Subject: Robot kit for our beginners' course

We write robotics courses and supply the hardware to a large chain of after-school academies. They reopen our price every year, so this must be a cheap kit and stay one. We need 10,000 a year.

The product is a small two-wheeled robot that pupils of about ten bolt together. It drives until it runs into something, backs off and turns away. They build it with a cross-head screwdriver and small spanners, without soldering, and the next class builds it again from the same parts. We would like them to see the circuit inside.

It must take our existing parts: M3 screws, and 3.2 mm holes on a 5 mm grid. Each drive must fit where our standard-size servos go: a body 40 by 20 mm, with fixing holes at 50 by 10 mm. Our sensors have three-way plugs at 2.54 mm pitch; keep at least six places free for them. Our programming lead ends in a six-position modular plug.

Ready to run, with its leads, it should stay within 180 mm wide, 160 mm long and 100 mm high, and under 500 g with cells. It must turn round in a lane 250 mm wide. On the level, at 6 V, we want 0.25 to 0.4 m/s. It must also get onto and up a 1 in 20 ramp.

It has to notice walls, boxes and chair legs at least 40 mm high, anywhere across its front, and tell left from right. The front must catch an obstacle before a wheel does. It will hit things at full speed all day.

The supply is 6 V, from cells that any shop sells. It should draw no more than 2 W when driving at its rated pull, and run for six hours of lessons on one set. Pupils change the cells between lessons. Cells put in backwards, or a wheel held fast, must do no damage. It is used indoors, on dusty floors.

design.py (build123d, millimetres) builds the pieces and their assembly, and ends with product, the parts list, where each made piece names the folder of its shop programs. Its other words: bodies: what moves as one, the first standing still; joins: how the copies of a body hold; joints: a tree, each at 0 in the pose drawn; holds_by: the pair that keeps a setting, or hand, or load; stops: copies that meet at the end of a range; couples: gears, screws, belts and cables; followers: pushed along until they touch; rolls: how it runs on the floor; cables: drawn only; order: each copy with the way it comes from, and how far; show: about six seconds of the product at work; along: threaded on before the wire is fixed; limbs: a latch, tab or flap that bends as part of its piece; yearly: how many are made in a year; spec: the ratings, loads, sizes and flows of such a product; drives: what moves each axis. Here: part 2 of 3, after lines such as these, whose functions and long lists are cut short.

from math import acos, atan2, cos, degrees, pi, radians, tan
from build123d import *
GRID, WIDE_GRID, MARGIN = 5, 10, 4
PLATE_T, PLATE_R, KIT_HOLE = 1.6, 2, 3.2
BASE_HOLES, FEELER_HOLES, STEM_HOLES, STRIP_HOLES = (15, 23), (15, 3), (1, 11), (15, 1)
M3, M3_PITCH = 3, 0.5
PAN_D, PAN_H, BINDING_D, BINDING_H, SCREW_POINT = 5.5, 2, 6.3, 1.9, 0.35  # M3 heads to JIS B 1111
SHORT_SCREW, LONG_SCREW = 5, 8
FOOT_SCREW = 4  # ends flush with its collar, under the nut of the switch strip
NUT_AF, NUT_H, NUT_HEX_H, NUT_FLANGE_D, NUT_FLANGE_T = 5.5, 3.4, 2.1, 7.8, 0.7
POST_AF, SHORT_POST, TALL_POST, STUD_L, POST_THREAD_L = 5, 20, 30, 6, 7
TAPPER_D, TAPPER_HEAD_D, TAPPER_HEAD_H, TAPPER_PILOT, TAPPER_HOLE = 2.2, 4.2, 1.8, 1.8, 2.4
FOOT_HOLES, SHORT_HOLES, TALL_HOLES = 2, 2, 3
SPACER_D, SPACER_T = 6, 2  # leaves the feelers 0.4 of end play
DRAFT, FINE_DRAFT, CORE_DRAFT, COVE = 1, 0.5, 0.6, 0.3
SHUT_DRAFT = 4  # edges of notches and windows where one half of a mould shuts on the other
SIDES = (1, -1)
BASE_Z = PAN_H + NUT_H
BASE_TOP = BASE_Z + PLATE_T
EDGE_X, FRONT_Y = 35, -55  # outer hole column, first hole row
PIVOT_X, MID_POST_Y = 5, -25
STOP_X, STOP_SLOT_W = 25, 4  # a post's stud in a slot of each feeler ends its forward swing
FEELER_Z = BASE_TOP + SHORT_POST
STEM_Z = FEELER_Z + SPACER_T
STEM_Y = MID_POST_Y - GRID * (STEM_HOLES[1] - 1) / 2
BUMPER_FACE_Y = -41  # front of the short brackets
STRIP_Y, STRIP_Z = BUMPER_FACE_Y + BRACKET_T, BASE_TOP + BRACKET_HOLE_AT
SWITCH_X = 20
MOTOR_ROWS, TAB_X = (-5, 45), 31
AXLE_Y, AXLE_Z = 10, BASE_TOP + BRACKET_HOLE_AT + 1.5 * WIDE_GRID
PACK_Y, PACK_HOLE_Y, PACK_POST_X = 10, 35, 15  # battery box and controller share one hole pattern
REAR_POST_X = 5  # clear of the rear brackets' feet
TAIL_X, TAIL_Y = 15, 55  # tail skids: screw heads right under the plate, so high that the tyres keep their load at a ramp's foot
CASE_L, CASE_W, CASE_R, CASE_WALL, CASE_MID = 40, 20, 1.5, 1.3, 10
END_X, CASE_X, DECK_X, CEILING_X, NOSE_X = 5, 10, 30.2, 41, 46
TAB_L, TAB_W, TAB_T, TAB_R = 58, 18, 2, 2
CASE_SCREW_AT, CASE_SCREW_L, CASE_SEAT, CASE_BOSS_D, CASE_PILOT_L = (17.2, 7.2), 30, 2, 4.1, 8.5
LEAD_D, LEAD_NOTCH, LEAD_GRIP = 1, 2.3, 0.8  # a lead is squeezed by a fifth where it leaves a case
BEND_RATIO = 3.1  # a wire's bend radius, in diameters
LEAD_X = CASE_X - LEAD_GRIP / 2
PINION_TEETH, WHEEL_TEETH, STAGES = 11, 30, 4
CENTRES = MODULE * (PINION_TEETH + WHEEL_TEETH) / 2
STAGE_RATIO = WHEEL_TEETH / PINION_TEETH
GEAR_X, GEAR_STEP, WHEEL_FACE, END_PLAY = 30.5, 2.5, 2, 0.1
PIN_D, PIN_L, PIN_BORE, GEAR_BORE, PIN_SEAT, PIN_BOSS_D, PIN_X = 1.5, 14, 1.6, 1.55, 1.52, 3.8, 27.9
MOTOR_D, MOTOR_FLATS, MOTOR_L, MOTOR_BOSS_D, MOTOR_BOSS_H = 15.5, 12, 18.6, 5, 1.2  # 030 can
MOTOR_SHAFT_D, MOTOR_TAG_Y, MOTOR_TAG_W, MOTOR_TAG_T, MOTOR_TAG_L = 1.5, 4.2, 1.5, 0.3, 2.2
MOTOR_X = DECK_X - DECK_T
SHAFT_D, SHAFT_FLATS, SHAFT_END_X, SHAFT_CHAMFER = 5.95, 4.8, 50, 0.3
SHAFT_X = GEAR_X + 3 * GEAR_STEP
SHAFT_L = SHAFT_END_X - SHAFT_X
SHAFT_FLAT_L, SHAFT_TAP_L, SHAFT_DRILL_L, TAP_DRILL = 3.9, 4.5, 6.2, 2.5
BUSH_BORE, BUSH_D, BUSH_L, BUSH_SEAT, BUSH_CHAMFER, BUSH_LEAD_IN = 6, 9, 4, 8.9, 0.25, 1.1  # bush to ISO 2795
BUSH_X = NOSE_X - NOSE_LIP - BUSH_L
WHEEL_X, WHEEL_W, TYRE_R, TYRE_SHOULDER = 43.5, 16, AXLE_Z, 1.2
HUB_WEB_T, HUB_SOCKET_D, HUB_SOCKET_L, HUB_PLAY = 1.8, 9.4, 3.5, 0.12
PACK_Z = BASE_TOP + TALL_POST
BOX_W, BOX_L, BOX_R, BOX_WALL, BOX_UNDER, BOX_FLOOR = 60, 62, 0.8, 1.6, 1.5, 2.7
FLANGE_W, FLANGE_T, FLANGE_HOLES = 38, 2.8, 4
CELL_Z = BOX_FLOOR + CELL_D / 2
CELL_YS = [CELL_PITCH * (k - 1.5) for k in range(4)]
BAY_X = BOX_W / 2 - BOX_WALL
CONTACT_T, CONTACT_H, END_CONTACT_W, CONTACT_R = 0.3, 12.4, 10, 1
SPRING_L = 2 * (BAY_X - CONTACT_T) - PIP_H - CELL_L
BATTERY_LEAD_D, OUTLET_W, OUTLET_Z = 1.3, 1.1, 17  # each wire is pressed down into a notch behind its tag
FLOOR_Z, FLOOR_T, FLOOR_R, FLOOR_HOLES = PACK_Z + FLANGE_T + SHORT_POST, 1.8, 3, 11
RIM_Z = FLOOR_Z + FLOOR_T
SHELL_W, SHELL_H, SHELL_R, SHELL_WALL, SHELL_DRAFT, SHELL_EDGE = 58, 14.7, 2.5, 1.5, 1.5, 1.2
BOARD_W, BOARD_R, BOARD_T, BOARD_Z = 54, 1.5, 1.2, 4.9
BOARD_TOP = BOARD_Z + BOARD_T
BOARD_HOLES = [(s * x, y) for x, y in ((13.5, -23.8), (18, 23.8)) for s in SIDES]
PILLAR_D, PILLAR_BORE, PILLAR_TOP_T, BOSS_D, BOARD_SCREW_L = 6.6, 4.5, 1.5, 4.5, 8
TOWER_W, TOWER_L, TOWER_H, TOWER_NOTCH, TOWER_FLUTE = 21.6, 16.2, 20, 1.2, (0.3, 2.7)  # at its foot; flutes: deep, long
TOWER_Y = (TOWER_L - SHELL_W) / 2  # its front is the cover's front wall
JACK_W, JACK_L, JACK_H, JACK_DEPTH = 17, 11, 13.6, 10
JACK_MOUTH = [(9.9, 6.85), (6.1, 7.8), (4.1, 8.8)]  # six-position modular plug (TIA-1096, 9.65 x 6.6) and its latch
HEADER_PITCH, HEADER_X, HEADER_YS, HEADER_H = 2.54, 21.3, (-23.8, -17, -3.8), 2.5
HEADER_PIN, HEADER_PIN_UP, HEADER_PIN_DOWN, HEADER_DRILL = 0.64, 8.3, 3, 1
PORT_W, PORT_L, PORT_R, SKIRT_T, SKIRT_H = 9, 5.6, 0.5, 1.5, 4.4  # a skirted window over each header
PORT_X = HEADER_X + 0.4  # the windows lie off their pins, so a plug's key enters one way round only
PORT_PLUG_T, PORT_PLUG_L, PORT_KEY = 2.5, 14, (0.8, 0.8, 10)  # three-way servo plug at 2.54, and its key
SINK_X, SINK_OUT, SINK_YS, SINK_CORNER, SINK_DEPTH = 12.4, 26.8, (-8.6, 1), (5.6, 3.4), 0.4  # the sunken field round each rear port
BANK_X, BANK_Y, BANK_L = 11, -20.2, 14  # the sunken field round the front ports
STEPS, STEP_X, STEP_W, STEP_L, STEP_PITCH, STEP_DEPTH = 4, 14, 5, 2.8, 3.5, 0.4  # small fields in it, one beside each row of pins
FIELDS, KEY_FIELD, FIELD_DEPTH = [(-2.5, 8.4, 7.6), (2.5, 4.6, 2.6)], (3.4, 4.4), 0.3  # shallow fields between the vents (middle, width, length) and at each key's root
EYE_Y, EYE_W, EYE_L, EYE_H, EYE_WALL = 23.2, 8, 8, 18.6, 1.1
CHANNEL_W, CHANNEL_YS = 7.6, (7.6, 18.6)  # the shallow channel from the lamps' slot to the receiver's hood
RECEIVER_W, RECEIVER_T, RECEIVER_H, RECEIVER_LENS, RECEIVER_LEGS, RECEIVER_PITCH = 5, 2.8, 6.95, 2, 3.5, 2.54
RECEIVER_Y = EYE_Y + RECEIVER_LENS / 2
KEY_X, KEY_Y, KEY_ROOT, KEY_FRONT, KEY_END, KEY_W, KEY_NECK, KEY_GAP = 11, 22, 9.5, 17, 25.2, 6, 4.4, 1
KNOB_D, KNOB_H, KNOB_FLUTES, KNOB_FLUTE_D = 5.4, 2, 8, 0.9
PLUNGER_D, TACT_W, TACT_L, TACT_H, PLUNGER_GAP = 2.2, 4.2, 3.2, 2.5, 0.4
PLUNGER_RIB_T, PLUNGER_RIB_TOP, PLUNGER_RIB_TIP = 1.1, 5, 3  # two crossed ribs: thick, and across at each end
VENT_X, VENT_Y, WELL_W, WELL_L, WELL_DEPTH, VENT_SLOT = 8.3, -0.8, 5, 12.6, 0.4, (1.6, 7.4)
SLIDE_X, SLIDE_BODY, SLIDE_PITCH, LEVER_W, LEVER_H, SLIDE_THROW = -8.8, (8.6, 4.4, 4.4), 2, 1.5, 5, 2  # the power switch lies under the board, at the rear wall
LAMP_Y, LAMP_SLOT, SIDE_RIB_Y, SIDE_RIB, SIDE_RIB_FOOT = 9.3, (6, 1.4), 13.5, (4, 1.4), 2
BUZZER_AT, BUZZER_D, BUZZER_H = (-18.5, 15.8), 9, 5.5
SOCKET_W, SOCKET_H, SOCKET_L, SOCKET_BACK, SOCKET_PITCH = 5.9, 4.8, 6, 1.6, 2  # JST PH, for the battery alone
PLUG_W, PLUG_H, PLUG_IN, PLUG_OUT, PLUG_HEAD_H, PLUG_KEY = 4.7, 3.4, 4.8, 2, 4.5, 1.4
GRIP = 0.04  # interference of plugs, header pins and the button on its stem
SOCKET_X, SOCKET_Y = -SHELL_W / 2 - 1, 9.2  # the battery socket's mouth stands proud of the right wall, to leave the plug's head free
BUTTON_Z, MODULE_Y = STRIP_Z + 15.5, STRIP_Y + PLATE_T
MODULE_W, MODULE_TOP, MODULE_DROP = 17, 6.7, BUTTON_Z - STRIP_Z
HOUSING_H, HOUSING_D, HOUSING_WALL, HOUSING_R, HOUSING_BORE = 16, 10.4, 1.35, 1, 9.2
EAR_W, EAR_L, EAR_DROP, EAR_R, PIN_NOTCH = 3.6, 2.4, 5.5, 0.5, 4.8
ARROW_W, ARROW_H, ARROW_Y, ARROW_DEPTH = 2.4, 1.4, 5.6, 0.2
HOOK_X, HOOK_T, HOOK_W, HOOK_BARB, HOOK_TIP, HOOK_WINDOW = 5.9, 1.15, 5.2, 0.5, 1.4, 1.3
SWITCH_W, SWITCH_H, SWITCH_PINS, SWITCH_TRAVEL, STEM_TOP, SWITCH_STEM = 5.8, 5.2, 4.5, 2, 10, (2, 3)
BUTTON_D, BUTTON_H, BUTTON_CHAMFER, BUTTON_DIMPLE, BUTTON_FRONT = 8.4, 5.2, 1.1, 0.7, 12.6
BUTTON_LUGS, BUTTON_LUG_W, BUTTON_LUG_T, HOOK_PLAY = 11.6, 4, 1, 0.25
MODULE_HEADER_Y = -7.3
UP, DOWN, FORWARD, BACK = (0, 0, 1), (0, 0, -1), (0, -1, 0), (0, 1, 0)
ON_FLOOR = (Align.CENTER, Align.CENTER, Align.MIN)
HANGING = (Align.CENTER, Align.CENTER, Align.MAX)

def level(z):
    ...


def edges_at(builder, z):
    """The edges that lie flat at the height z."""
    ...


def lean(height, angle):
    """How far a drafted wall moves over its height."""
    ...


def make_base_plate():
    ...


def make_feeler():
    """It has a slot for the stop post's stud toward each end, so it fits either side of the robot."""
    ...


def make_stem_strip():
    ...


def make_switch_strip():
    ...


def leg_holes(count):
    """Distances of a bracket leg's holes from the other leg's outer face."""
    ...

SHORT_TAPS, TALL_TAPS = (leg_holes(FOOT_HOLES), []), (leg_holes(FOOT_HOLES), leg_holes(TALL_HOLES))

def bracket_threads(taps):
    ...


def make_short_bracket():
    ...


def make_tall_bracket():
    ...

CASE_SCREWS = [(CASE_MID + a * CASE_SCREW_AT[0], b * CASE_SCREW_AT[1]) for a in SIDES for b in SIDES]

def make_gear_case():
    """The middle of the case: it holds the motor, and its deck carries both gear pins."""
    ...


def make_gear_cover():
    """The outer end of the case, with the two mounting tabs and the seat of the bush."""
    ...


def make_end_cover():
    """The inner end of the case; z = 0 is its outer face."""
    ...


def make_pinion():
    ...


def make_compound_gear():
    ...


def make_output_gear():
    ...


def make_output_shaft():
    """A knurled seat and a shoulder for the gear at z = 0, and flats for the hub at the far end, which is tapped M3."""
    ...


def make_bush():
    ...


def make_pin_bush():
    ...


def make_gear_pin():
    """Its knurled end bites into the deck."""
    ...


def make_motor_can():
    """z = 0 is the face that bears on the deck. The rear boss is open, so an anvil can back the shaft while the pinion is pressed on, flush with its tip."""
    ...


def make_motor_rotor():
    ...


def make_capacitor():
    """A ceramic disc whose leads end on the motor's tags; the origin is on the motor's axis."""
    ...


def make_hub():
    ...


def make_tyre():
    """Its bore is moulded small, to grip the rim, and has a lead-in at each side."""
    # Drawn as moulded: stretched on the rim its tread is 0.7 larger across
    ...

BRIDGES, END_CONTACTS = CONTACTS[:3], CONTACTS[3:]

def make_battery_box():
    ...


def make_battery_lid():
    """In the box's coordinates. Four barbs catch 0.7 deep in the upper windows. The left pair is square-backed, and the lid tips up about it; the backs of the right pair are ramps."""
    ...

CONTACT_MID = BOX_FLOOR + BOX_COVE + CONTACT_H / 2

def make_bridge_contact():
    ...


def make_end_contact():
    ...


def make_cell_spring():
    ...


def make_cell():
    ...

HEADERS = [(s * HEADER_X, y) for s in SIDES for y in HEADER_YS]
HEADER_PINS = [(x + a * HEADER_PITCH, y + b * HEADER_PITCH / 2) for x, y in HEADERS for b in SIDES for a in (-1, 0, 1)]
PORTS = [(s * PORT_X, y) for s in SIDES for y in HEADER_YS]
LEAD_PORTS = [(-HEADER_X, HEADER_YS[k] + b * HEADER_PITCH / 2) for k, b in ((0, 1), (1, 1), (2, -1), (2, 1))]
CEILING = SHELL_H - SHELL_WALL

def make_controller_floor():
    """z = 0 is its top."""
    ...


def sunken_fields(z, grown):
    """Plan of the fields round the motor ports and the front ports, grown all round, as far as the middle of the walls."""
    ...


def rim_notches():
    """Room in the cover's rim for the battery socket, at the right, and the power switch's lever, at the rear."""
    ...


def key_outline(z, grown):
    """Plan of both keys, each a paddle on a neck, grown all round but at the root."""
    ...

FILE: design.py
def make_controller_cover():
    keys, plunger_tip = [(s * KEY_X, KEY_Y) for s in SIDES], BOARD_TOP + TACT_H + PLUNGER_GAP
    tower_w, tower_l = [size - 2 * lean(TOWER_H, SHELL_DRAFT) for size in (TOWER_W, TOWER_L)]
    sink, under_sink, notches = sunken_fields(SHELL_H, 0), sunken_fields(CEILING, SHELL_EDGE), rim_notches()
    key_gaps = key_outline(CEILING, KEY_GAP) - key_outline(CEILING, 0)
    with BuildPart() as cover:
        with BuildSketch():
            RectangleRounded(SHELL_W, SHELL_W, SHELL_R)
        extrude(amount=SHELL_H, taper=SHELL_DRAFT)
        fillet(cover.edges().group_by(Axis.Z)[-1], SHELL_EDGE)
        # The tower round the programming socket, and the hood of the infrared receiver
        for y, width, length, foot, top in ((TOWER_Y, TOWER_W, TOWER_L, 0, TOWER_H), (EYE_Y, EYE_W, EYE_L, CEILING, EYE_H)):
            with BuildSketch(level(foot)), Locations((0, y)):
                RectangleRounded(width, length, SHELL_WALL)
            extrude(amount=top - foot, taper=SHELL_DRAFT)
            fillet(edges_at(cover, top), SHELL_EDGE / 2)
        with BuildSketch():
            RectangleRounded(SHELL_W - 2 * SHELL_WALL, SHELL_W - 2 * SHELL_WALL, SHELL_R - SHELL_WALL)
        extrude(amount=CEILING, taper=SHELL_DRAFT, mode=Mode.SUBTRACT)
        fillet(edges_at(cover, CEILING), COVE)
        with BuildSketch(), Locations((0, TOWER_Y)):
            RectangleRounded(TOWER_W - 2 * SHELL_WALL, TOWER_L - 2 * SHELL_WALL, SHELL_R - SHELL_WALL)
        extrude(amount=TOWER_H, taper=SHELL_DRAFT, mode=Mode.SUBTRACT)
        with BuildSketch(level(CEILING)), Locations((0, EYE_Y)):
            RectangleRounded(EYE_W - 2 * EYE_WALL, EYE_L - 2 * EYE_WALL, EYE_WALL / 2)
        extrude(amount=EYE_H - SHELL_H, taper=SHELL_DRAFT, mode=Mode.SUBTRACT)
        fillet(edges_at(cover, EYE_H - SHELL_WALL), COVE)
        with BuildSketch(level(TOWER_H)), Locations((0, TOWER_Y)):
            with GridLocations(tower_w / 5, 1, 3, 1):
                Rectangle(TOWER_NOTCH, TOWER_L)
            with GridLocations(1, tower_l / 4, 1, 3):
                Rectangle(TOWER_W, TOWER_NOTCH)
        extrude(amount=-TOWER_NOTCH / 2, mode=Mode.SUBTRACT)
        # The notches run on down the tower's outside as flutes
        with BuildSketch(level(TOWER_H)), Locations((0, TOWER_Y)):
            with GridLocations(tower_w / 5, tower_l, 3, 2):
                Rectangle(TOWER_NOTCH, 2 * TOWER_FLUTE[0])
            with GridLocations(tower_w, tower_l / 4, 2, 3):
                Rectangle(2 * TOWER_FLUTE[0], TOWER_NOTCH)
        extrude(amount=-TOWER_FLUTE[1], mode=Mode.SUBTRACT)
        # The top steps down round the ports, and once more in four small fields on each side, beside the front ones
        extrude(under_sink, amount=SINK_DEPTH + STEP_DEPTH / 2, dir=DOWN)
        extrude(sink, amount=SINK_DEPTH, dir=DOWN, mode=Mode.SUBTRACT)
        with BuildSketch(level(SHELL_H - SINK_DEPTH)), Locations((0, BANK_Y)), GridLocations(2 * STEP_X, STEP_PITCH, 2, STEPS):
            Rectangle(STEP_W, STEP_L)
        extrude(amount=-STEP_DEPTH, mode=Mode.SUBTRACT)
        # Shallow fields between the vents and at the keys' roots, and a channel up to the hood
        with BuildSketch(level(SHELL_H)):
            for y, width, length in FIELDS:
                with Locations((0, y)):
                    Rectangle(width, length)
            with Locations([(x, KEY_ROOT) for x, _ in keys]):
                Rectangle(*KEY_FIELD)
            with Locations((0, CHANNEL_YS[0])):
                Rectangle(CHANNEL_W, CHANNEL_YS[1] - CHANNEL_YS[0], align=(Align.CENTER, Align.MIN))
        extrude(amount=-FIELD_DEPTH, mode=Mode.SUBTRACT)
        # Screw bosses, and a tapered rib on each side wall that holds the board down
        with BuildSketch(level(CEILING)), Locations(BOARD_HOLES):
            Circle(BOSS_D / 2 + lean(CEILING - BOARD_TOP, DRAFT))
        extrude(amount=BOARD_TOP - CEILING, taper=DRAFT)
        for side in SIDES:
            for z, reach in ((CEILING, SIDE_RIB[0]), (BOARD_TOP, SIDE_RIB_FOOT)):
                with BuildSketch(level(z)), Locations((side * (SHELL_W - SHELL_WALL - reach) / 2, SIDE_RIB_Y)):
                    Rectangle(reach, SIDE_RIB[1] - 2 * lean(CEILING - z, DRAFT))
            loft()
        with BuildSketch(level(BOARD_TOP)), Locations(BOARD_HOLES):
            Circle(TAPPER_PILOT / 2 + lean(CEILING - BOARD_TOP, CORE_DRAFT))
        extrude(amount=CEILING - SINK_DEPTH - STEP_DEPTH - BOARD_TOP, taper=CORE_DRAFT, mode=Mode.SUBTRACT)
        # Skirted windows over the pin headers
        with BuildSketch(level(CEILING)), Locations(PORTS):
            Rectangle(PORT_W + 2 * SKIRT_T, PORT_L + 2 * SKIRT_T)
        extrude(amount=-SKIRT_H, taper=DRAFT)
        roots = cover.edges(Select.NEW).filter_by_position(Axis.Z, CEILING - SKIRT_H + COVE, CEILING)
        at_walls = roots.filter_by(lambda e: abs(e.center().X) > PORT_X + PORT_W / 2 and e.length > SKIRT_H / 2)
        at_ceiling = roots.filter_by(lambda e: abs(e.center().X) < PORT_X - PORT_W / 2 and e.length > PORT_L)
        fillet(at_walls + at_ceiling, COVE)
        with BuildSketch(level(SHELL_H)), Locations(PORTS):
            RectangleRounded(PORT_W, PORT_L, PORT_R)
        extrude(amount=-SKIRT_H - SHELL_WALL, taper=DRAFT, mode=Mode.SUBTRACT)
        # Two keys on springy necks, each with a fluted knob, and a cross-ribbed plunger down to its switch
        extrude(key_gaps, amount=SHELL_WALL, dir=UP, mode=Mode.SUBTRACT)
        with Locations((0, 0, SHELL_H)), Locations(keys):
            Cylinder(KNOB_D / 2, KNOB_H, align=ON_FLOOR)
        fillet(edges_at(cover, SHELL_H + KNOB_H), KNOB_H / 3)
        with Locations((0, 0, SHELL_H)), Locations(keys), PolarLocations(KNOB_D / 2, KNOB_FLUTES):
            Cylinder(KNOB_FLUTE_D / 2, KNOB_H, align=ON_FLOOR, mode=Mode.SUBTRACT)
        for at in keys:
            for turn in (0, 90):
                for z, across in ((CEILING, PLUNGER_RIB_TOP), (plunger_tip, PLUNGER_RIB_TIP)):
                    with BuildSketch(level(z)), Locations(at):
                        Rectangle(across, PLUNGER_RIB_T - 2 * lean(CEILING - z, CORE_DRAFT), rotation=turn)
                loft()
        # Two open vents, each in a well, let out the bridges' warmth and the buzzer's sound; a third slot lies over the lamps
        with Locations((0, VENT_Y, SHELL_H)), GridLocations(2 * VENT_X, 1, 2, 1):
            Box(WELL_W, WELL_L, WELL_DEPTH, align=HANGING, mode=Mode.SUBTRACT)
            Box(*VENT_SLOT, SHELL_WALL, align=HANGING, mode=Mode.SUBTRACT)
        with Locations((0, LAMP_Y, SHELL_H)):
            Box(*LAMP_SLOT, SHELL_WALL, align=HANGING, mode=Mode.SUBTRACT)
        # Notches in the rim
        add(notches, mode=Mode.SUBTRACT)
    return cover.part


def make_controller_board():
    with BuildPart() as board:
        with BuildSketch():
            RectangleRounded(BOARD_W, BOARD_W, BOARD_R)
            with Locations(BOARD_HOLES):
                Circle(TAPPER_HOLE / 2, mode=Mode.SUBTRACT)
            with Locations(HEADER_PINS):
                Circle(HEADER_DRILL / 2, mode=Mode.SUBTRACT)
        extrude(amount=BOARD_T)
    return board.part


def pin_carrier(rows):
    with BuildPart() as body:
        Box(3 * HEADER_PITCH, rows * HEADER_PITCH, HEADER_H, align=ON_FLOOR)
        chamfer(body.edges().filter_by(Axis.Z), HEADER_PIN / 2)
        with GridLocations(HEADER_PITCH, HEADER_PITCH, 3, rows):
            Box(HEADER_PIN - GRIP, HEADER_PIN, HEADER_H, align=ON_FLOOR, mode=Mode.SUBTRACT)
    return body.part


def make_header_body():
    return pin_carrier(2)


def make_module_header():
    return pin_carrier(1)


def make_header_pin():
    with BuildPart() as pin:
        with Locations((0, 0, -HEADER_PIN_DOWN)):
            Box(HEADER_PIN, HEADER_PIN, HEADER_PIN_DOWN + HEADER_PIN_UP, align=ON_FLOOR)
        chamfer(pin.edges().group_by(Axis.Z)[-1], HEADER_PIN / 4)
    return pin.part


def make_jack():
    with BuildPart() as jack:
        Box(JACK_W, JACK_L, JACK_H, align=ON_FLOOR)
        with BuildSketch(level(JACK_H)):
            for width, length in JACK_MOUTH:
                Rectangle(width, length)
        extrude(amount=-JACK_DEPTH, mode=Mode.SUBTRACT)
    return jack.part


def make_receiver():
    with BuildPart() as receiver:
        with GridLocations(RECEIVER_PITCH, 1, 3, 1):
            Box(0.5, 0.4, RECEIVER_LEGS, align=ON_FLOOR)
        with Locations((0, 0, RECEIVER_LEGS)):
            Box(RECEIVER_W, RECEIVER_T, RECEIVER_H, align=ON_FLOOR)
        chamfer(receiver.edges().group_by(Axis.Z)[-1], RECEIVER_T / 5)
        with Locations((0, -RECEIVER_T / 2, RECEIVER_LEGS + 0.6 * RECEIVER_H)):
            Sphere(RECEIVER_LENS)
    return receiver.part


def make_buzzer():
    with BuildPart() as buzzer:
        Cylinder(BUZZER_D / 2, BUZZER_H, align=ON_FLOOR)
        with Locations((0, 0, BUZZER_H)):
            Hole(BUZZER_D / 9, BUZZER_H / 4)
    return buzzer.part


def make_key_switch():
    with BuildPart() as switch:
        Box(TACT_W, TACT_L, 0.7 * TACT_H, align=ON_FLOOR)
        Cylinder(PLUNGER_D / 2, TACT_H, align=ON_FLOOR)
    return switch.part


def make_slide_switch():
    """The lever stands out toward +z, and slides along x."""
    with BuildPart() as switch:
        Box(*SLIDE_BODY, align=ON_FLOOR)
        with Locations((0, 0, SLIDE_BODY[2])):
            Box(LEVER_W + SLIDE_THROW, LEVER_W + END_PLAY, LEVER_W, align=HANGING, mode=Mode.SUBTRACT)
    return switch.part


def make_slide_lever():
    with BuildPart() as lever:
        with Locations((0, 0, SLIDE_BODY[2] - LEVER_W)):
            Box(LEVER_W, LEVER_W, LEVER_W + LEVER_H, align=ON_FLOOR)
        chamfer(lever.edges().group_by(Axis.Z)[-1], LEVER_W / 8)
    return lever.part


def make_side_socket():
    """The mouth is at z = 0 and faces +z; the plug's key runs in a slot of the wall at +y."""
    with BuildPart() as socket:
        Box(SOCKET_W, SOCKET_H, SOCKET_L + SOCKET_BACK, align=HANGING)
        Box(PLUG_W, PLUG_H, PLUG_IN, align=HANGING, mode=Mode.SUBTRACT)
        with Locations((0, PLUG_H / 2)):
            Box(PLUG_KEY + END_PLAY, SOCKET_H - PLUG_H, PLUG_IN, align=HANGING, mode=Mode.SUBTRACT)
    return socket.part


def make_plug():
    with BuildPart() as plug:
        Box(PLUG_W + GRIP, PLUG_H, PLUG_IN, align=HANGING)
        chamfer(plug.edges().group_by(Axis.Z)[0], 0.3)
        with Locations((0, PLUG_H / 2)):
            Box(PLUG_KEY, (SOCKET_H - PLUG_H) * 0.6, PLUG_IN - 0.3, align=HANGING)
        Box(SOCKET_W - 0.1, PLUG_HEAD_H, PLUG_OUT, align=ON_FLOOR)
    return plug.part


def make_port_plug():
    """z = 0 seats on the header's body; the key is at +x. The two wires are on the outer ways."""
    with BuildPart() as plug:
        Box(3 * HEADER_PITCH, PORT_PLUG_T, PORT_PLUG_L, align=ON_FLOOR)
        chamfer(plug.edges().group_by(Axis.Z)[0], 0.3)
        with Locations((1.5 * HEADER_PITCH + PORT_KEY[0] / 2, 0, PORT_PLUG_L)):
            Box(*PORT_KEY, align=HANGING)
        with GridLocations(HEADER_PITCH, 1, 3, 1):
            Box(HEADER_PIN - GRIP, HEADER_PIN, HEADER_PIN_UP - HEADER_H + 1, align=ON_FLOOR, mode=Mode.SUBTRACT)
    return plug.part


# ================================================================ switch module
HOOK_SLOT = (HOOK_X - HOOK_T - HOOK_BARB - 0.2, HOOK_X, HOOK_W + 1.4)  # in the board: from, to, length
HOOK_CATCH = -PLATE_T - HOOK_PLAY
MODULE_HOLES = [(s * GRID, -MODULE_DROP) for s in SIDES]
MODULE_NECK = MODULE_W - 2 * HOUSING_WALL - 0.4


def module_outline():
    """Corners of the switch board; its top is narrower, to enter between the housing's ears."""
    half = [(MODULE_W / 2 + 0.5, -MODULE_DROP - MARGIN), (MODULE_W / 2 + 0.5, -HOUSING_H / 2), (MODULE_W / 2, -HOUSING_H / 2 + 0.5),
            (MODULE_W / 2, HOUSING_H / 2 - EAR_DROP - 0.2), (MODULE_NECK / 2, HOUSING_H / 2 - EAR_DROP - 0.2), (MODULE_NECK / 2, MODULE_TOP - 0.2)]
    return half + [(-x, y) for x, y in half[::-1]]


def make_switch_board():
    """z = 0 is its back."""
    inner, outer, length = HOOK_SLOT
    with BuildPart() as board:
        with BuildSketch():
            Polygon(*module_outline(), align=None)
            with Locations(MODULE_HOLES):
                Circle(KIT_HOLE / 2, mode=Mode.SUBTRACT)
            with Locations((0, MODULE_HEADER_Y)), GridLocations(1, HEADER_PITCH, 1, 3):
                Circle(HEADER_DRILL / 2, mode=Mode.SUBTRACT)
            with GridLocations(inner + outer, 1, 2, 1):
                RectangleRounded(outer - inner, length, 0.5, mode=Mode.SUBTRACT)
        extrude(amount=PLATE_T)
    return board.part


def hook_prisms(inner, outer, top):
    """A block at each side, from inner to outer at the hooks' catch, that grows toward top: slowly across, and faster along the hook's width."""
    with BuildPart(mode=Mode.PRIVATE) as prisms:
        for side in SIDES:
            for z in (HOOK_CATCH, top):
                with BuildSketch(level(z)), Locations((side * (inner + outer) / 2, 0)):
                    Rectangle(outer - inner + 2 * lean(z - HOOK_CATCH, FINE_DRAFT), HOOK_W + 2 * lean(z - HOOK_CATCH, SHUT_DRAFT))
            loft()
    return prisms.part


def housing_notches():
    """The open back of the top wall between the ears, and room for the header's pins in the bottom wall."""
    with BuildPart(mode=Mode.PRIVATE) as notches:
        for y, width, depth in ((HOUSING_H / 2, MODULE_W - 2 * EAR_W, HOUSING_WALL), (-HOUSING_H / 2, PIN_NOTCH + 2 * lean(2 * HOUSING_WALL, SHUT_DRAFT), 2 * HOUSING_WALL)):
            with BuildSketch(), Locations((0, y)):
                Rectangle(width, 4 * HOUSING_WALL)
            extrude(amount=depth, taper=SHUT_DRAFT)
    return notches.part


def make_switch_housing():
    inner_w, inner_h, ceiling, catch = MODULE_W - 2 * HOUSING_WALL, HOUSING_H - 2 * HOUSING_WALL, HOUSING_D - HOUSING_WALL, HOOK_CATCH
    notches, hooks, slots = housing_notches(), hook_prisms(HOOK_X - HOOK_T, HOOK_X, ceiling), hook_prisms(HOOK_X, HOOK_X + HOOK_WINDOW, HOUSING_D)
    with BuildPart() as housing:
        with BuildSketch():
            RectangleRounded(MODULE_W, HOUSING_H, HOUSING_R)
        extrude(amount=HOUSING_D, taper=FINE_DRAFT)
        fillet(housing.edges().group_by(Axis.Z)[-1], HOUSING_R / 2)
        # Two ears reach over the board's upper corners
        with BuildSketch():
            RectangleRounded(MODULE_W, HOUSING_H, HOUSING_R)
            Rectangle(inner_w, inner_h, mode=Mode.SUBTRACT)
            Rectangle(MODULE_W - 2 * EAR_W, 2 * HOUSING_H, mode=Mode.SUBTRACT)
            with Locations((0, HOUSING_H / 2)):
                Rectangle(2 * MODULE_W, 2 * EAR_DROP, mode=Mode.INTERSECT)
        extrude(amount=-EAR_L)
        fillet(edges_at(housing, -EAR_L).filter_by(lambda e: abs(e.center().X) > MODULE_W / 2 - HOUSING_R or e.center().Y > HOUSING_H / 2 - HOUSING_R), EAR_R)
        # An arrow sunk in the front shows which way is up
        with BuildSketch(level(HOUSING_D)), Locations((0, ARROW_Y)):
            Polygon((-ARROW_W / 2, 0), (ARROW_W / 2, 0), (0, ARROW_H), align=None)
        extrude(amount=-ARROW_DEPTH, mode=Mode.SUBTRACT)
        with BuildSketch():
            Rectangle(inner_w, inner_h)
        extrude(amount=ceiling, taper=FINE_DRAFT, mode=Mode.SUBTRACT)
        with Locations((0, 0, HOUSING_D)):
            Hole(HOUSING_BORE / 2, HOUSING_WALL)
        add(notches, mode=Mode.SUBTRACT)
        # Two hooks pass through the board; the slots in the front form their barbs
        add(hooks)
        with BuildSketch(Plane.XZ):
            Polygon((HOOK_X - HOOK_T, catch), (HOOK_X - HOOK_T, catch - HOOK_TIP), (HOOK_X - 0.1, catch - HOOK_TIP), (HOOK_X + HOOK_BARB, catch - 0.3), (HOOK_X + HOOK_BARB, catch), align=None)
            mirror(about=Plane.YZ)
        extrude(amount=HOOK_W / 2, both=True)
        add(slots, mode=Mode.SUBTRACT)
    return housing.part


def make_push_switch():
    with BuildPart() as switch:
        Box(SWITCH_W, SWITCH_W, SWITCH_H, align=ON_FLOOR)
        with Locations((0, 0, SWITCH_H)):
            Box(*[size + END_PLAY for size in SWITCH_STEM], SWITCH_H - 1, align=HANGING, mode=Mode.SUBTRACT)
    return switch.part


def make_switch_plunger():
    with BuildPart() as plunger:
        with Locations((0, 0, STEM_TOP)):
            Box(*SWITCH_STEM, STEM_TOP - 1 - SWITCH_TRAVEL, align=HANGING)
    return plunger.part


def make_button():
    """z = 0 is its open back."""
    socket = STEM_TOP - (BUTTON_FRONT - BUTTON_H)
    with BuildPart() as button:
        with BuildSketch(Plane.XZ):
            Polygon((0, 0), (BUTTON_D / 2, 0), (BUTTON_D / 2 - lean(BUTTON_H, DRAFT), BUTTON_H - BUTTON_CHAMFER), (BUTTON_D / 2 - BUTTON_CHAMFER, BUTTON_H),
                    (BUTTON_DIMPLE, BUTTON_H), (0, BUTTON_H - BUTTON_DIMPLE / 2), align=None)
        revolve(axis=Axis.Z)
        # Two lugs keep it behind the housing's front wall
        Box(BUTTON_LUG_W, BUTTON_LUGS, BUTTON_LUG_T, align=ON_FLOOR)
        with BuildSketch():
            Rectangle(*[size - GRIP for size in SWITCH_STEM])
        extrude(amount=socket, mode=Mode.SUBTRACT)
    return button.part


# ================================================================ fasteners
def m3_thread(start, end, male=False):
    return {"male": male, "d": M3, "pitch": M3_PITCH, "from": start, "to": end}


def pan_screw(d, length, head_d, head_h, point):
    """Cross-recessed pan head; z = 0 bears on the work."""
    with BuildPart() as screw:
        with BuildSketch(Plane.XZ):
            with BuildLine():
                Polyline((head_d / 2, 0.4 * head_h), (head_d / 2, 0), (d / 2, 0), (d / 2, point - length), (d / 2 - point, -length), (0, -length), (0, head_h), (d / 2, head_h))
                RadiusArc((d / 2, head_h), (head_d / 2, 0.4 * head_h), d * 0.8)
            make_face()
        revolve(axis=Axis.Z)
        for plane in (Plane.XZ, Plane.YZ):
            with BuildSketch(plane):
                Polygon((-d / 2, head_h), (-d / 6, 0.4 * head_h), (d / 6, 0.4 * head_h), (d / 2, head_h), align=None)
            extrude(amount=d / 10, both=True, mode=Mode.SUBTRACT)
    return screw.part


def make_short_screw():
    return pan_screw(M3, SHORT_SCREW, BINDING_D, BINDING_H, SCREW_POINT)


def make_foot_screw():
    return pan_screw(M3, FOOT_SCREW, BINDING_D, BINDING_H, SCREW_POINT)


def make_wheel_screw():
    return pan_screw(M3, SHORT_SCREW, BINDING_D, BINDING_H, SCREW_POINT)


def make_long_screw():
    return pan_screw(M3, LONG_SCREW, PAN_D, PAN_H, SCREW_POINT)


def make_case_screw():
    return pan_screw(TAPPER_D, CASE_SCREW_L, TAPPER_HEAD_D, TAPPER_HEAD_H, 0.9)


def make_board_screw():
    return pan_screw(TAPPER_D, BOARD_SCREW_L, TAPPER_HEAD_D, TAPPER_HEAD_H, 0.9)


def make_flange_nut():
    with BuildPart() as nut:
        Cylinder(NUT_FLANGE_D / 2, NUT_FLANGE_T, align=ON_FLOOR)
        fillet(nut.edges().group_by(Axis.Z)[-1], NUT_FLANGE_T / 2)
        with BuildSketch():
            RegularPolygon(NUT_AF / 2, 6, major_radius=False)
        extrude(amount=NUT_HEX_H)
        Cylinder(NUT_AF / 2 - 0.05, NUT_H, align=ON_FLOOR)
        fillet(nut.edges().group_by(Axis.Z)[-1], NUT_FLANGE_T / 2)
        Hole(M3 / 2)
    return nut.part


def standoff(length):
    with BuildPart() as post:
        with BuildSketch():
            RegularPolygon(POST_AF / 2, 6, major_radius=False)
        extrude(amount=length)
        Cylinder(M3 / 2, length + STUD_L, align=ON_FLOOR)
        chamfer(post.edges().group_by(Axis.Z)[-1], SCREW_POINT)
        Cylinder(M3 / 2, POST_THREAD_L, align=ON_FLOOR, mode=Mode.SUBTRACT)
    return post.part


def standoff_threads(length):
    return [m3_thread([0, 0, 0], [0, 0, POST_THREAD_L]), m3_thread([0, 0, length], [0, 0, length + STUD_L], male=True)]


def make_short_standoff():
    return standoff(SHORT_POST)


def make_tall_standoff():
    return standoff(TALL_POST)


def make_spacer():
    with BuildPart() as spacer:
        Cylinder(SPACER_D / 2, SPACER_T, align=ON_FLOOR)
        Hole(KIT_HOLE / 2)
    return spacer.part


# ================================================================ places; where there are two, the left one (+x) comes first
def facing(origin, z_dir, x_dir=(1, 0, 0)):
    return Plane(origin=origin, x_dir=x_dir, z_dir=z_dir).location


def in_drives(x, out, turn=0, y=0):
    """One place in each gearmotor: x along its case, out from the robot's middle plane."""
    return [facing((0, AXLE_Y, AXLE_Z), (s, 0, 0), BACK) * Location((x, y, out), (0, 0, turn)) for s in SIDES]


def meshing_turns():
    """Turn of the third, second and first compound gear and of the motor's pinion that sets each pinion in a gap of the wheel before."""
    turns, wheel = [], 0
    for line in (0, 180, 0, 0):
        wheel = (line + 180 + (180 - WHEEL_TEETH * (wheel - line)) / PINION_TEETH) % 360
        turns.append(wheel)
    return turns


THIRD_TURN, SECOND_TURN, FIRST_TURN, PINION_TURN = meshing_turns()
PIVOTS = [(s * PIVOT_X, FRONT_Y) for s in SIDES]
STOP_POSTS = [(s * STOP_X, FRONT_Y) for s in SIDES]
STEM_POSTS = [(s * PIVOT_X, MID_POST_Y) for s in SIDES]
PACK_POSTS = [(s * x, PACK_Y + y) for x, y in ((PACK_POST_X, -PACK_HOLE_Y), (REAR_POST_X, PACK_HOLE_Y)) for s in SIDES]
TOP_POSTS = [(s * PACK_POST_X, PACK_Y + PACK_HOLE_Y) for s in SIDES]
SKIDS = [(s * EDGE_X, FRONT_Y) for s in SIDES]
TAIL_SKIDS = [(s * TAIL_X, TAIL_Y) for s in SIDES]
TALL_FEET = [(s * (TAB_X - a), y) for s in SIDES for y in MOTOR_ROWS for a in leg_holes(FOOT_HOLES)]
SHORT_HEELS, SHORT_FEET = [[(s * EDGE_X, BUMPER_FACE_Y + a) for s in SIDES] for a in leg_holes(FOOT_HOLES)]  # the heel's screw takes a bump's moment
MODULE_BOLT_XS = [s * SWITCH_X + x for s in SIDES for x, _ in MODULE_HOLES]
MODULES = [facing((s * SWITCH_X, MODULE_Y, BUTTON_Z), FORWARD) for s in SIDES]
MODULE_HEADERS = [facing((s * SWITCH_X, MODULE_Y + PLATE_T, BUTTON_Z + MODULE_HEADER_Y), BACK, UP) for s in SIDES]
PACK, CONTROLLER = Location((0, PACK_Y, PACK_Z)), Location((0, PACK_Y, RIM_Z))
ON_BOARD = CONTROLLER * Location((0, 0, BOARD_TOP))
BATTERY_SOCKET = CONTROLLER * facing((SOCKET_X, SOCKET_Y, BOARD_Z - SOCKET_H / 2), (-1, 0, 0), BACK)
POWER_SWITCH = CONTROLLER * facing((SLIDE_X, BOARD_W / 2 - SLIDE_BODY[2], BOARD_Z - SLIDE_BODY[1] / 2), BACK)
PORT_SEATS = [ON_BOARD * facing((*at, 0), UP, (-1, 0, 0)) for at in LEAD_PORTS] + MODULE_HEADERS
CELL_WAYS = (-1, 1, -1, 1)  # where each cell's plus cap points along x

def on_wall(wall, y, z, off=0):
    return PACK * facing((wall * (BAY_X - off), y, z), (-wall, 0, 0), (0, -wall, 0))


def copies(name, *numbers):
    return [f"{name}-{n}" for n in numbers]


def span(name, first, last):
    return copies(name, *range(first, last + 1))


# ================================================================ leads
def wire(corners, finish, d=LEAD_D):
    """A single wire along straight runs, rounded at each corner."""
    points = [Vector(*p) for p in corners]
    ways = [(b - a).normalized() for a, b in zip(points, points[1:])]
    through = [(points[0], ways[0])]
    for corner, before, after in zip(points[1:], ways, ways[1:]):
        back = BEND_RATIO * d * tan(radians(before.get_angle(after)) / 2)
        through += [(corner - before * back, before), (corner + after * back, after)]
    through.append((points[-1], ways[-1]))
    return {"d": d, "finish": finish, "through": [["frame", [round(v, 2) for v in p], [round(v, 3) for v in way]] for p, way in through]}


APART = 1.1 * LEAD_D
PORT_PLUG_Z = RIM_Z + BOARD_TOP + HEADER_H + PORT_PLUG_L
LANE_X = -BOX_W / 2 - 6  # all leads run between the battery box and the right tyre
COLOURS = {1: "dark red plastic", -1: "black plastic"}


def lane(pole):
    return LANE_X - (pole > 0) * APART


def into_port(port, pole):
    """Up past the controller's right wall, over its edge and down into a plug; the red wire goes to the inner way."""
    x, y, top = port[0] + pole * HEADER_PITCH, PACK_Y + port[1], PORT_PLUG_Z + BEND_RATIO * LEAD_D + APART / 2 + (pole > 0) * APART
    return [(lane(pole), y, top), (x, y, top), (x, y, PORT_PLUG_Z)]


def motor_wire(side, pole):
    """Out at the rear, across behind the posts, and forward over the right gearmotor."""
    port, place = LEAD_PORTS[2 + (side > 0)], (1 + side) + (pole > 0)  # four wires side by side
    x, z, tag_y = side * LEAD_X, AXLE_Z + pole * APART / 2, AXLE_Y + 2 * CENTRES + MOTOR_TAG_W / 2
    behind, over = PACK_Y + PACK_HOLE_Y + 2 * MARGIN + place * APART, AXLE_Z + CASE_W / 2 + MARGIN + (side > 0) * 2 * APART
    return wire([(x, tag_y, AXLE_Z + pole * MOTOR_TAG_Y), (x, tag_y + 4.5, z), (x, behind, z), (lane(pole), behind, over), (lane(pole), PACK_Y + port[1], over),
                 *into_port(port, pole)], COLOURS[pole])


def battery_wire(pole):
    """From its tag straight out through the notch, then in a loop to the rear, which lets the controller be laid aside while plugged in."""
    cell_y, tag_z, plug_z = PACK_Y - pole * CELL_YS[3], PACK_Z + OUTLET_Z, RIM_Z + BOARD_Z - SOCKET_H / 2
    apart, plug_y, loop_y = 1.2 * BATTERY_LEAD_D, PACK_Y + SOCKET_Y - pole * SOCKET_PITCH / 2, PACK_Y + PACK_HOLE_Y + WIDE_GRID
    out_x, back_x, low = LANE_X + apart, LANE_X - (pole > 0) * apart, tag_z - (pole > 0) * 2 * apart
    return wire([(CONTACT_T - BAY_X, cell_y, tag_z), (out_x, cell_y, tag_z), (out_x, loop_y + pole * apart, low), (back_x - END_PLAY, loop_y + pole * apart, plug_z),
                 (back_x - END_PLAY, plug_y, plug_z), (SOCKET_X - PLUG_OUT, plug_y, plug_z)], COLOURS[pole], BATTERY_LEAD_D)


def switch_wire(side, pole):
    """Across between the posts and the gearmotors, and up the right side."""
    port, z = LEAD_PORTS[side > 0], BUTTON_Z + MODULE_HEADER_Y - pole * HEADER_PITCH
    plug_y = MODULE_Y + PLATE_T + HEADER_H + PORT_PLUG_L
    cross_y = plug_y + BEND_RATIO * LEAD_D + APART / 2 + (side > 0) * 2 * APART
    return wire([(side * SWITCH_X, plug_y, z), (side * SWITCH_X, cross_y, z), (lane(pole), cross_y, z), (lane(pole), cross_y, PACK_Z), (lane(pole), PACK_Y + port[1], FLOOR_Z),
                 *into_port(port, pole)], COLOURS[pole])


if __name__ == "__main__":
    feeler, stem, short_bracket, tall_bracket = make_feeler(), make_stem_strip(), make_short_bracket(), make_tall_bracket()
    short_screw, wheel_screw, long_screw, nut, spacer = make_short_screw(), make_wheel_screw(), make_long_screw(), make_flange_nut(), make_spacer()
    short_standoff, tall_standoff, case_screw, board_screw = make_short_standoff(), make_tall_standoff(), make_case_screw(), make_board_screw()
    gear_case, gear_cover, end_cover, gear_pin, bush, pin_bush = make_gear_case(), make_gear_cover(), make_end_cover(), make_gear_pin(), make_bush(), make_pin_bush()
    motor_can, motor_rotor, capacitor, pinion = make_motor_can(), make_motor_rotor(), make_capacitor(), make_pinion()
    compound_gear, output_gear, output_shaft, hub, tyre = make_compound_gear(), make_output_gear(), make_output_shaft(), make_hub(), make_tyre()
    bridge_contact, end_contact, cell_spring, cell = make_bridge_contact(), make_end_contact(), make_cell_spring(), make_cell()
    header_body, header_pin, key_switch = make_header_body(), make_header_pin(), make_key_switch()
    module_header, port_plug, foot_screw = make_module_header(), make_port_plug(), make_foot_screw()
    switch_board, switch_housing, push_switch, switch_plunger, button = make_switch_board(), make_switch_housing(), make_push_switch(), make_switch_plunger(), make_button()
    feeler_reach = GRID * (FEELER_HOLES[0] - 1) / 2
    assembly = Compound(children=[
        Location((0, 0, BASE_Z)) * make_base_plate(),  # Base plate-1
        *[Location((x + s * feeler_reach, y - GRID, FEELER_Z)) * feeler for s, (x, y) in zip(SIDES, PIVOTS)],  # Feeler
        *[Location((x, STEM_Y, STEM_Z)) * stem for x, _ in PIVOTS],  # Stem strip
        *[Location((*at, FEELER_Z)) * spacer for at in STEM_POSTS],  # Spacer
        facing((0, MODULE_Y, STRIP_Z), FORWARD) * make_switch_strip(),  # Switch strip-1
        *[facing((s * EDGE_X, BUMPER_FACE_Y, BASE_TOP), UP, BACK) * short_bracket for s in SIDES],  # Short bracket
        *[facing((s * TAB_X, y, BASE_TOP), UP, (-s, 0, 0)) * tall_bracket for s in SIDES for y in MOTOR_ROWS],  # Tall bracket
        *[Location((*at, BASE_TOP)) * short_standoff for at in PIVOTS + STEM_POSTS],  # Short standoff
        *[Location((*at, PACK_Z + FLANGE_T)) * short_standoff for at in TOP_POSTS],  # Short standoff
        *[Location((*at, BASE_TOP)) * short_standoff for at in STOP_POSTS],  # Short standoff
        *[Location((*at, BASE_TOP)) * tall_standoff for at in PACK_POSTS],  # Tall standoff
        *[facing((*at, BASE_Z), DOWN) * short_screw for at in TALL_FEET + SHORT_FEET + PIVOTS + STEM_POSTS + PACK_POSTS],  # Short screw
        *[facing((s * (TAB_X + TAB_T), y, AXLE_Z + z), (s, 0, 0), BACK) * short_screw for s in SIDES for y in MOTOR_ROWS for z in (-GRID, GRID)],  # Short screw
        *[facing((*at, BASE_Z), DOWN) * short_screw for at in STOP_POSTS],  # Short screw
        *[facing((*at, BASE_Z), DOWN) * foot_screw for at in SHORT_HEELS],  # Foot screw
        *[at * wheel_screw for at in in_drives(0, SHAFT_END_X + HUB_WEB_T)],  # Wheel screw
        *[facing((*at, PAN_H), DOWN) * long_screw for at in SKIDS],  # Long screw
        *[facing((s * EDGE_X, BUMPER_FACE_Y, STRIP_Z), FORWARD) * long_screw for s in SIDES],  # Long screw
        *[facing((x, MODULE_Y + PLATE_T, STRIP_Z), BACK) * long_screw for x in MODULE_BOLT_XS],  # Long screw
        *[facing((*at, PACK_Z), DOWN) * long_screw for at in TOP_POSTS],  # Long screw
        *[facing((*at, BASE_Z), DOWN) * long_screw for at in TAIL_SKIDS],  # Long screw
        *[Location((*at, z)) * nut for z in (PAN_H, BASE_TOP) for at in SKIDS],  # Flange nut
        *[facing((s * EDGE_X, MODULE_Y, STRIP_Z), BACK) * nut for s in SIDES],  # Flange nut
        *[facing((x, STRIP_Y, STRIP_Z), FORWARD) * nut for x in MODULE_BOLT_XS],  # Flange nut
        *[Location((*at, STEM_Z + PLATE_T)) * nut for at in STEM_POSTS],  # Flange nut
        *[Location((*at, PACK_Z + FLANGE_T)) * nut for at in PACK_POSTS],  # Flange nut
        *[Location((*at, RIM_Z)) * nut for at in TOP_POSTS],  # Flange nut
        *[Location((*at, BASE_TOP)) * nut for at in TAIL_SKIDS],  # Flange nut
        *[at * gear_case for at in in_drives(0, CASE_X)],  # Gear case
        *[at * gear_cover for at in in_drives(0, DECK_X)],  # Gear cover
        *[at * end_cover for at in in_drives(0, END_X)],  # End cover
        *[at * Rot(180, 0, 0) * case_screw for x, y in CASE_SCREWS for at in in_drives(x, END_X + CASE_SEAT, y=y)],  # Case screw
        *[at * gear_pin for x in (0, CENTRES) for at in in_drives(x, PIN_X)],  # Gear pin
        *[at * bush for at in in_drives(0, BUSH_X)],  # Bush
        *[at * motor_can for at in in_drives(2 * CENTRES, MOTOR_X)],  # Motor can
        *[at * motor_rotor for at in in_drives(2 * CENTRES, MOTOR_X)],  # Motor rotor
        *[at * capacitor for at in in_drives(2 * CENTRES, MOTOR_X - MOTOR_L - 0.7 * MOTOR_TAG_L)],  # Capacitor
        *[at * pinion for at in in_drives(2 * CENTRES, GEAR_X, PINION_TURN)],  # Pinion
        *[at * compound_gear for at in in_drives(CENTRES, GEAR_X, FIRST_TURN)],  # Compound gear
        *[at * compound_gear for at in in_drives(0, GEAR_X + GEAR_STEP, SECOND_TURN)],  # Compound gear
        *[at * compound_gear for at in in_drives(CENTRES, GEAR_X + 2 * GEAR_STEP, THIRD_TURN)],  # Compound gear
        *[at * output_gear for at in in_drives(0, SHAFT_X)],  # Output gear
        *[at * output_shaft for at in in_drives(0, SHAFT_X)],  # Output shaft
        *[at * pin_bush for at in in_drives(0, SHAFT_X)],  # Pin bush
        *[at * hub for at in in_drives(0, WHEEL_X)],  # Hub
        *[at * tyre for at in in_drives(0, WHEEL_X)],  # Tyre
        PACK * make_battery_box(),  # Battery box-1
        PACK * make_battery_lid(),  # Battery lid-1
        *[on_wall(wall, y, CONTACT_MID) * bridge_contact for wall, y, _ in BRIDGES],  # Bridge contact
        *[on_wall(wall, y, CONTACT_MID) * end_contact for wall, y, _ in END_CONTACTS],  # End contact
        *[on_wall(-way, y, CELL_Z, CONTACT_T) * cell_spring for way, y in zip(CELL_WAYS, CELL_YS)],  # Cell spring
        *[on_wall(-way, y, CELL_Z, CONTACT_T + SPRING_L) * cell for way, y in zip(CELL_WAYS, CELL_YS)],  # Cell
        CONTROLLER * make_controller_floor(),  # Controller floor-1
        CONTROLLER * make_controller_cover(),  # Controller cover-1
        CONTROLLER * Location((0, 0, BOARD_Z)) * make_controller_board(),  # Controller board-1
        *[CONTROLLER * facing((*at, BOARD_Z - PILLAR_TOP_T), DOWN) * board_screw for at in BOARD_HOLES],  # Board screw
        *[ON_BOARD * Location(at) * header_body for at in HEADERS],  # Header body
        *[ON_BOARD * Location(at) * header_pin for at in HEADER_PINS],  # Header pin
        *[at * Location((k * HEADER_PITCH, 0)) * header_pin for at in MODULE_HEADERS for k in (-1, 0, 1)],  # Header pin
        ON_BOARD * Location((0, TOWER_Y)) * make_jack(),  # Programming jack-1
        ON_BOARD * Location((0, RECEIVER_Y)) * make_receiver(),  # Infrared receiver-1
        ON_BOARD * Location(BUZZER_AT) * make_buzzer(),  # Buzzer-1
        *[ON_BOARD * Location((s * KEY_X, KEY_Y)) * key_switch for s in SIDES],  # Key switch
        POWER_SWITCH * make_slide_switch(),  # Slide switch-1
        POWER_SWITCH * Location((-SLIDE_THROW / 2, 0)) * make_slide_lever(),  # Slide lever-1
        BATTERY_SOCKET * make_side_socket(),  # Side socket-1
        BATTERY_SOCKET * make_plug(),  # Plug-1
        *[at * module_header for at in MODULE_HEADERS],  # Module header
        *[at * Location((0, 0, HEADER_H)) * port_plug for at in PORT_SEATS],  # Port plug
        *[at * Location((0, 0, -PLATE_T)) * switch_board for at in MODULES],  # Switch board
        *[at * switch_housing for at in MODULES],  # Switch housing
        *[at * push_switch for at in MODULES],  # Push switch
        *[at * switch_plunger for at in MODULES],  # Switch plunger
        *[at * Location((0, 0, BUTTON_FRONT - BUTTON_H)) * button for at in MODULES],  # Button
    ])


# ================================================================ product
def made(name, material, finish, **more):
    return {name: {"folder": name.lower().replace(" ", "_"), "material": material, "finish": finish, **more}}


def bought(name, part, **more):
    return {name: {"bought": part, **more}}


MOTOR = "DC motor 030 size, 6 V, 6200 rpm, 0.4 A stalled, 1.5 mm shaft with a knurled end"
HEADER = "pin header, 2.54 mm, broken to 2 x 3 or 1 x 3"
PUSH_SWITCH = "push switch 5.8 x 5.8, momentary, 2 mm travel, 1.5 N, 30 V 0.1 A"
SLIDE_SWITCH = "right-angle slide switch SPDT with detent, 8.6 x 4.4, pins at 2 mm, 50 V 0.5 A"
HANDS = (("left", 1, 1), ("right", -1, 2))  # name, side, copy number
RATIO = STAGE_RATIO ** STAGES
KEY_PRESS = round(degrees(atan2(PLUNGER_GAP, KEY_Y - KEY_ROOT)), 1)
FOOT_SCREWS, POST_SCREWS = span("Short screw", 1, 10) + span("Foot screw", 1, 2), span("Short screw", 11, 18) + span("Short screw", 27, 28)
MODULE_PINS = {n: span("Header pin", len(HEADER_PINS) + 3 * n - 2, len(HEADER_PINS) + 3 * n) for _, _, n in HANDS}
TAB_SCREWS = span("Short screw", 19, 22), span("Short screw", 23, 26)
# Each shaft of a gear train, from the wheel back to the motor: name, place along the case, its toothed copy and the number of the left one
TRAIN = [("wheel", 0, "Output gear", 1), ("third gear", CENTRES, "Compound gear", 5), ("second gear", 0, "Compound gear", 3), ("first gear", CENTRES, "Compound gear", 1), ("rotor", 2 * CENTRES, "Pinion", 1)]


def put(names, way=UP, travel=30):
    return {"put": names if isinstance(names, list) else [names], "from": list(way), "travel": travel}


def first(name):
    return {"put": [name]}


def gearmotor_steps(hand, s, n):
    out, inward = (s, 0, 0), (-s, 0, 0)
    return [
        {"group": f"{hand} motor", "steps": [{"put": [f"Motor can-{n}", f"Motor rotor-{n}"]}, put(f"Pinion-{n}", out, 15), put(f"Capacitor-{n}", FORWARD, 10)]},
        {"group": f"{hand} output", "steps": [first(f"Output shaft-{n}"), put(f"Pin bush-{n}", inward, 10), put(f"Output gear-{n}", inward, 10)]},
        {"group": f"{hand} cover", "steps": [first(f"Gear cover-{n}"), put(f"Bush-{n}", inward, 20)]},
        {"group": f"{hand} gearmotor", "steps": [
            first(f"Gear case-{n}"), put(copies("Gear pin", n, n + 2), out, 15), put(f"@{hand} motor", inward),
            put(f"Compound gear-{n}", out, 15), put(f"Compound gear-{n + 2}", out, 15), put(f"Compound gear-{n + 4}", out, 15),
            put(f"@{hand} output", out, 15), put(f"@{hand} cover", out), put(f"End cover-{n}", inward, 15), put(copies("Case screw", *range(n, 9, 2)), inward, 35)]},
        {"group": f"{hand} wheel", "steps": [first(f"Hub-{n}"), put(f"Tyre-{n}", out, 20)]},
        {"group": f"{hand} switch", "steps": [
            first(f"Switch board-{n}"), put([f"Push switch-{n}", f"Switch plunger-{n}"], FORWARD, 10), put([f"Module header-{n}", *MODULE_PINS[n]], BACK, 10),
            put(f"Button-{n}", FORWARD, 10), put(f"Switch housing-{n}", FORWARD, 20)]},
        {"group": f"{hand} skid", "steps": [first(f"Long screw-{n}"), put(f"Flange nut-{n}", UP, 10)]},
    ]


product = {
    "name": "Two-wheeled bumper robot kit",
    "yearly": 10000,
    "pieces": {
        **made("Base plate", "FR4", "white plastic"),
        **made("Feeler", "FR4", "white plastic"),
        **made("Stem strip", "FR4", "white plastic"),
        **made("Switch strip", "FR4", "white plastic"),
        **made("Short bracket", "steel HC420LA", "nickel", threads=bracket_threads(SHORT_TAPS)),
        **made("Tall bracket", "steel DC01", "nickel", threads=bracket_threads(TALL_TAPS)),
        **made("Gear case", "ABS", "black plastic"),
        **made("Gear cover", "ABS", "black plastic"),
        **made("End cover", "ABS", "black plastic"),
        **made("Pinion", "brass C360", "brass"),
        **made("Compound gear", "zinc", "zinc"),
        **made("Output gear", "zinc", "zinc"),
        **made("Output shaft", "free-cutting steel 11SMnPb30", "blackened steel", threads=[m3_thread([0, 0, SHAFT_L], [0, 0, SHAFT_L - SHAFT_TAP_L])]),
        **made("Hub", "ABS", "white plastic"),
        **made("Tyre", "rubber NR", "black rubber"),
        **made("Battery box", "ABS", "black plastic"),
        **made("Battery lid", "ABS", "black plastic"),
        **made("Bridge contact", "brass C260", "nickel"),
        **made("End contact", "brass C260", "nickel"),
        **made("Cell spring", "spring steel", "nickel"),
        **made("Controller floor", "PC", "clear"),
        **made("Controller cover", "PC", "clear"),
        **made("Controller board", "FR4", "black plastic"),
        **made("Switch board", "FR4", "black plastic"),
        **made("Switch housing", "ABS", "white plastic"),
        **made("Button", "ABS", "black plastic"),
        **bought("Short screw", f"binding head screw JIS B 1111 M3 x {SHORT_SCREW}, cross recess", material="steel", finish="brass", threads=[m3_thread([0, 0, 0], [0, 0, -SHORT_SCREW], male=True)]),
        **bought("Foot screw", f"binding head screw JIS B 1111 M3 x {FOOT_SCREW}, cross recess", material="steel", finish="brass", threads=[m3_thread([0, 0, 0], [0, 0, -FOOT_SCREW], male=True)]),
        **bought("Wheel screw", f"binding head screw JIS B 1111 M3 x {SHORT_SCREW}, cross recess, nylon locking patch", material="steel", finish="zinc steel",
                 threads=[m3_thread([0, 0, 0], [0, 0, -SHORT_SCREW], male=True)]),
        **bought("Long screw", f"pan head screw JIS B 1111 M3 x {LONG_SCREW}, cross recess", material="steel", finish="zinc steel", threads=[m3_thread([0, 0, 0], [0, 0, -LONG_SCREW], male=True)]),
        **bought("Case screw", f"TAPPING 2.2x{CASE_SCREW_L}"),
        **bought("Board screw", f"TAPPING 2.2x{BOARD_SCREW_L}"),
        **bought("Flange nut", "serrated flange nut M3, low", material="steel", finish="blackened steel", threads=[m3_thread([0, 0, 0], [0, 0, NUT_H])]),
        **bought("Short standoff", f"hexagon standoff M3 x {SHORT_POST}, male-female", material="steel", finish="zinc steel", threads=standoff_threads(SHORT_POST)),
        **bought("Tall standoff", f"hexagon standoff M3 x {TALL_POST}, male-female", material="steel", finish="zinc steel", threads=standoff_threads(TALL_POST)),
        **bought("Spacer", f"nylon spacer {KIT_HOLE} x {SPACER_D} x {SPACER_T}", material="PA6", finish="white plastic"),
        **bought("Gear pin", f"hardened and ground pin {PIN_D} x {PIN_L}, one end knurled", material="steel", finish="steel"),
        **bought("Bush", f"oil-filled sintered bronze bush {BUSH_BORE} x {BUSH_D} x {BUSH_L}", material="sintered bronze", finish="bronze"),
        **bought("Pin bush", "oil-filled sintered bronze bush 1.5 x 3 x 3", material="sintered bronze", finish="bronze"),
        **bought("Motor can", MOTOR, material="steel", finish="zinc steel", grams=10.65),
        **bought("Motor rotor", MOTOR, material="steel", finish="steel", grams=0.35),
        **bought("Capacitor", "ceramic disc capacitor 100 nF 50 V", finish="#c8862d plastic", grams=0.1),
        **bought("Cell", "CELL AA", grams=23),
        **bought("Header body", HEADER, material="PBT-GF30", finish="black plastic"),
        **bought("Header pin", HEADER, material="brass", finish="gold"),
        **bought("Programming jack", "modular jack 6P6C, top entry", finish="#303030 plastic", grams=2.5),
        **bought("Infrared receiver", "infrared receiver TSOP38238, 38 kHz, 2.5 to 5.5 V", finish="black plastic", grams=0.3),
        **bought("Buzzer", "magnetic buzzer 9 mm, 3 V", finish="black plastic", grams=0.7),
        **bought("Key switch", "tactile switch 4.2 x 3.2, 12 V 50 mA", finish="dark grey plastic", grams=0.1),
        **bought("Slide switch", SLIDE_SWITCH, finish="dark grey plastic", grams=0.4),
        **bought("Slide lever", SLIDE_SWITCH, finish="black plastic", grams=0.05),
        **bought("Side socket", "socket JST S2B-PH, 2 A", material="PA6", finish="white plastic"),
        **bought("Plug", "plug JST PHR-2 with crimp contacts, 2 A", material="PA6", finish="white plastic"),
        **bought("Module header", HEADER, material="PBT-GF30", finish="black plastic"),
        **bought("Port plug", "keyed servo plug, 3 ways at 2.54 mm, with crimp contacts, 3 A", material="PA6", finish="dark grey plastic"),
        **bought("Push switch", PUSH_SWITCH, finish="dark grey plastic", grams=0.4),
        **bought("Switch plunger", PUSH_SWITCH, finish="white plastic", grams=0.05),
    },
    "bodies": {
        "frame": ["Base plate-1"],
        **{f"{hand} wheel": [f"{name}-{n}" for name in ("Output shaft", "Pin bush", "Output gear", "Hub", "Tyre", "Wheel screw")] for hand, _, n in HANDS},
        **{f"{hand} {shaft}": [f"{gear}-{number + n - 1}"] for hand, _, n in HANDS for shaft, _, gear, number in TRAIN[1:4]},
        **{f"{hand} rotor": [f"Motor rotor-{n}", f"Pinion-{n}"] for hand, _, n in HANDS},
        **{f"{hand} feeler": [f"Feeler-{n}"] for hand, _, n in HANDS},
        **{f"{hand} button": [f"Switch plunger-{n}", f"Button-{n}"] for hand, _, n in HANDS},
        "power lever": ["Slide lever-1"],
    },
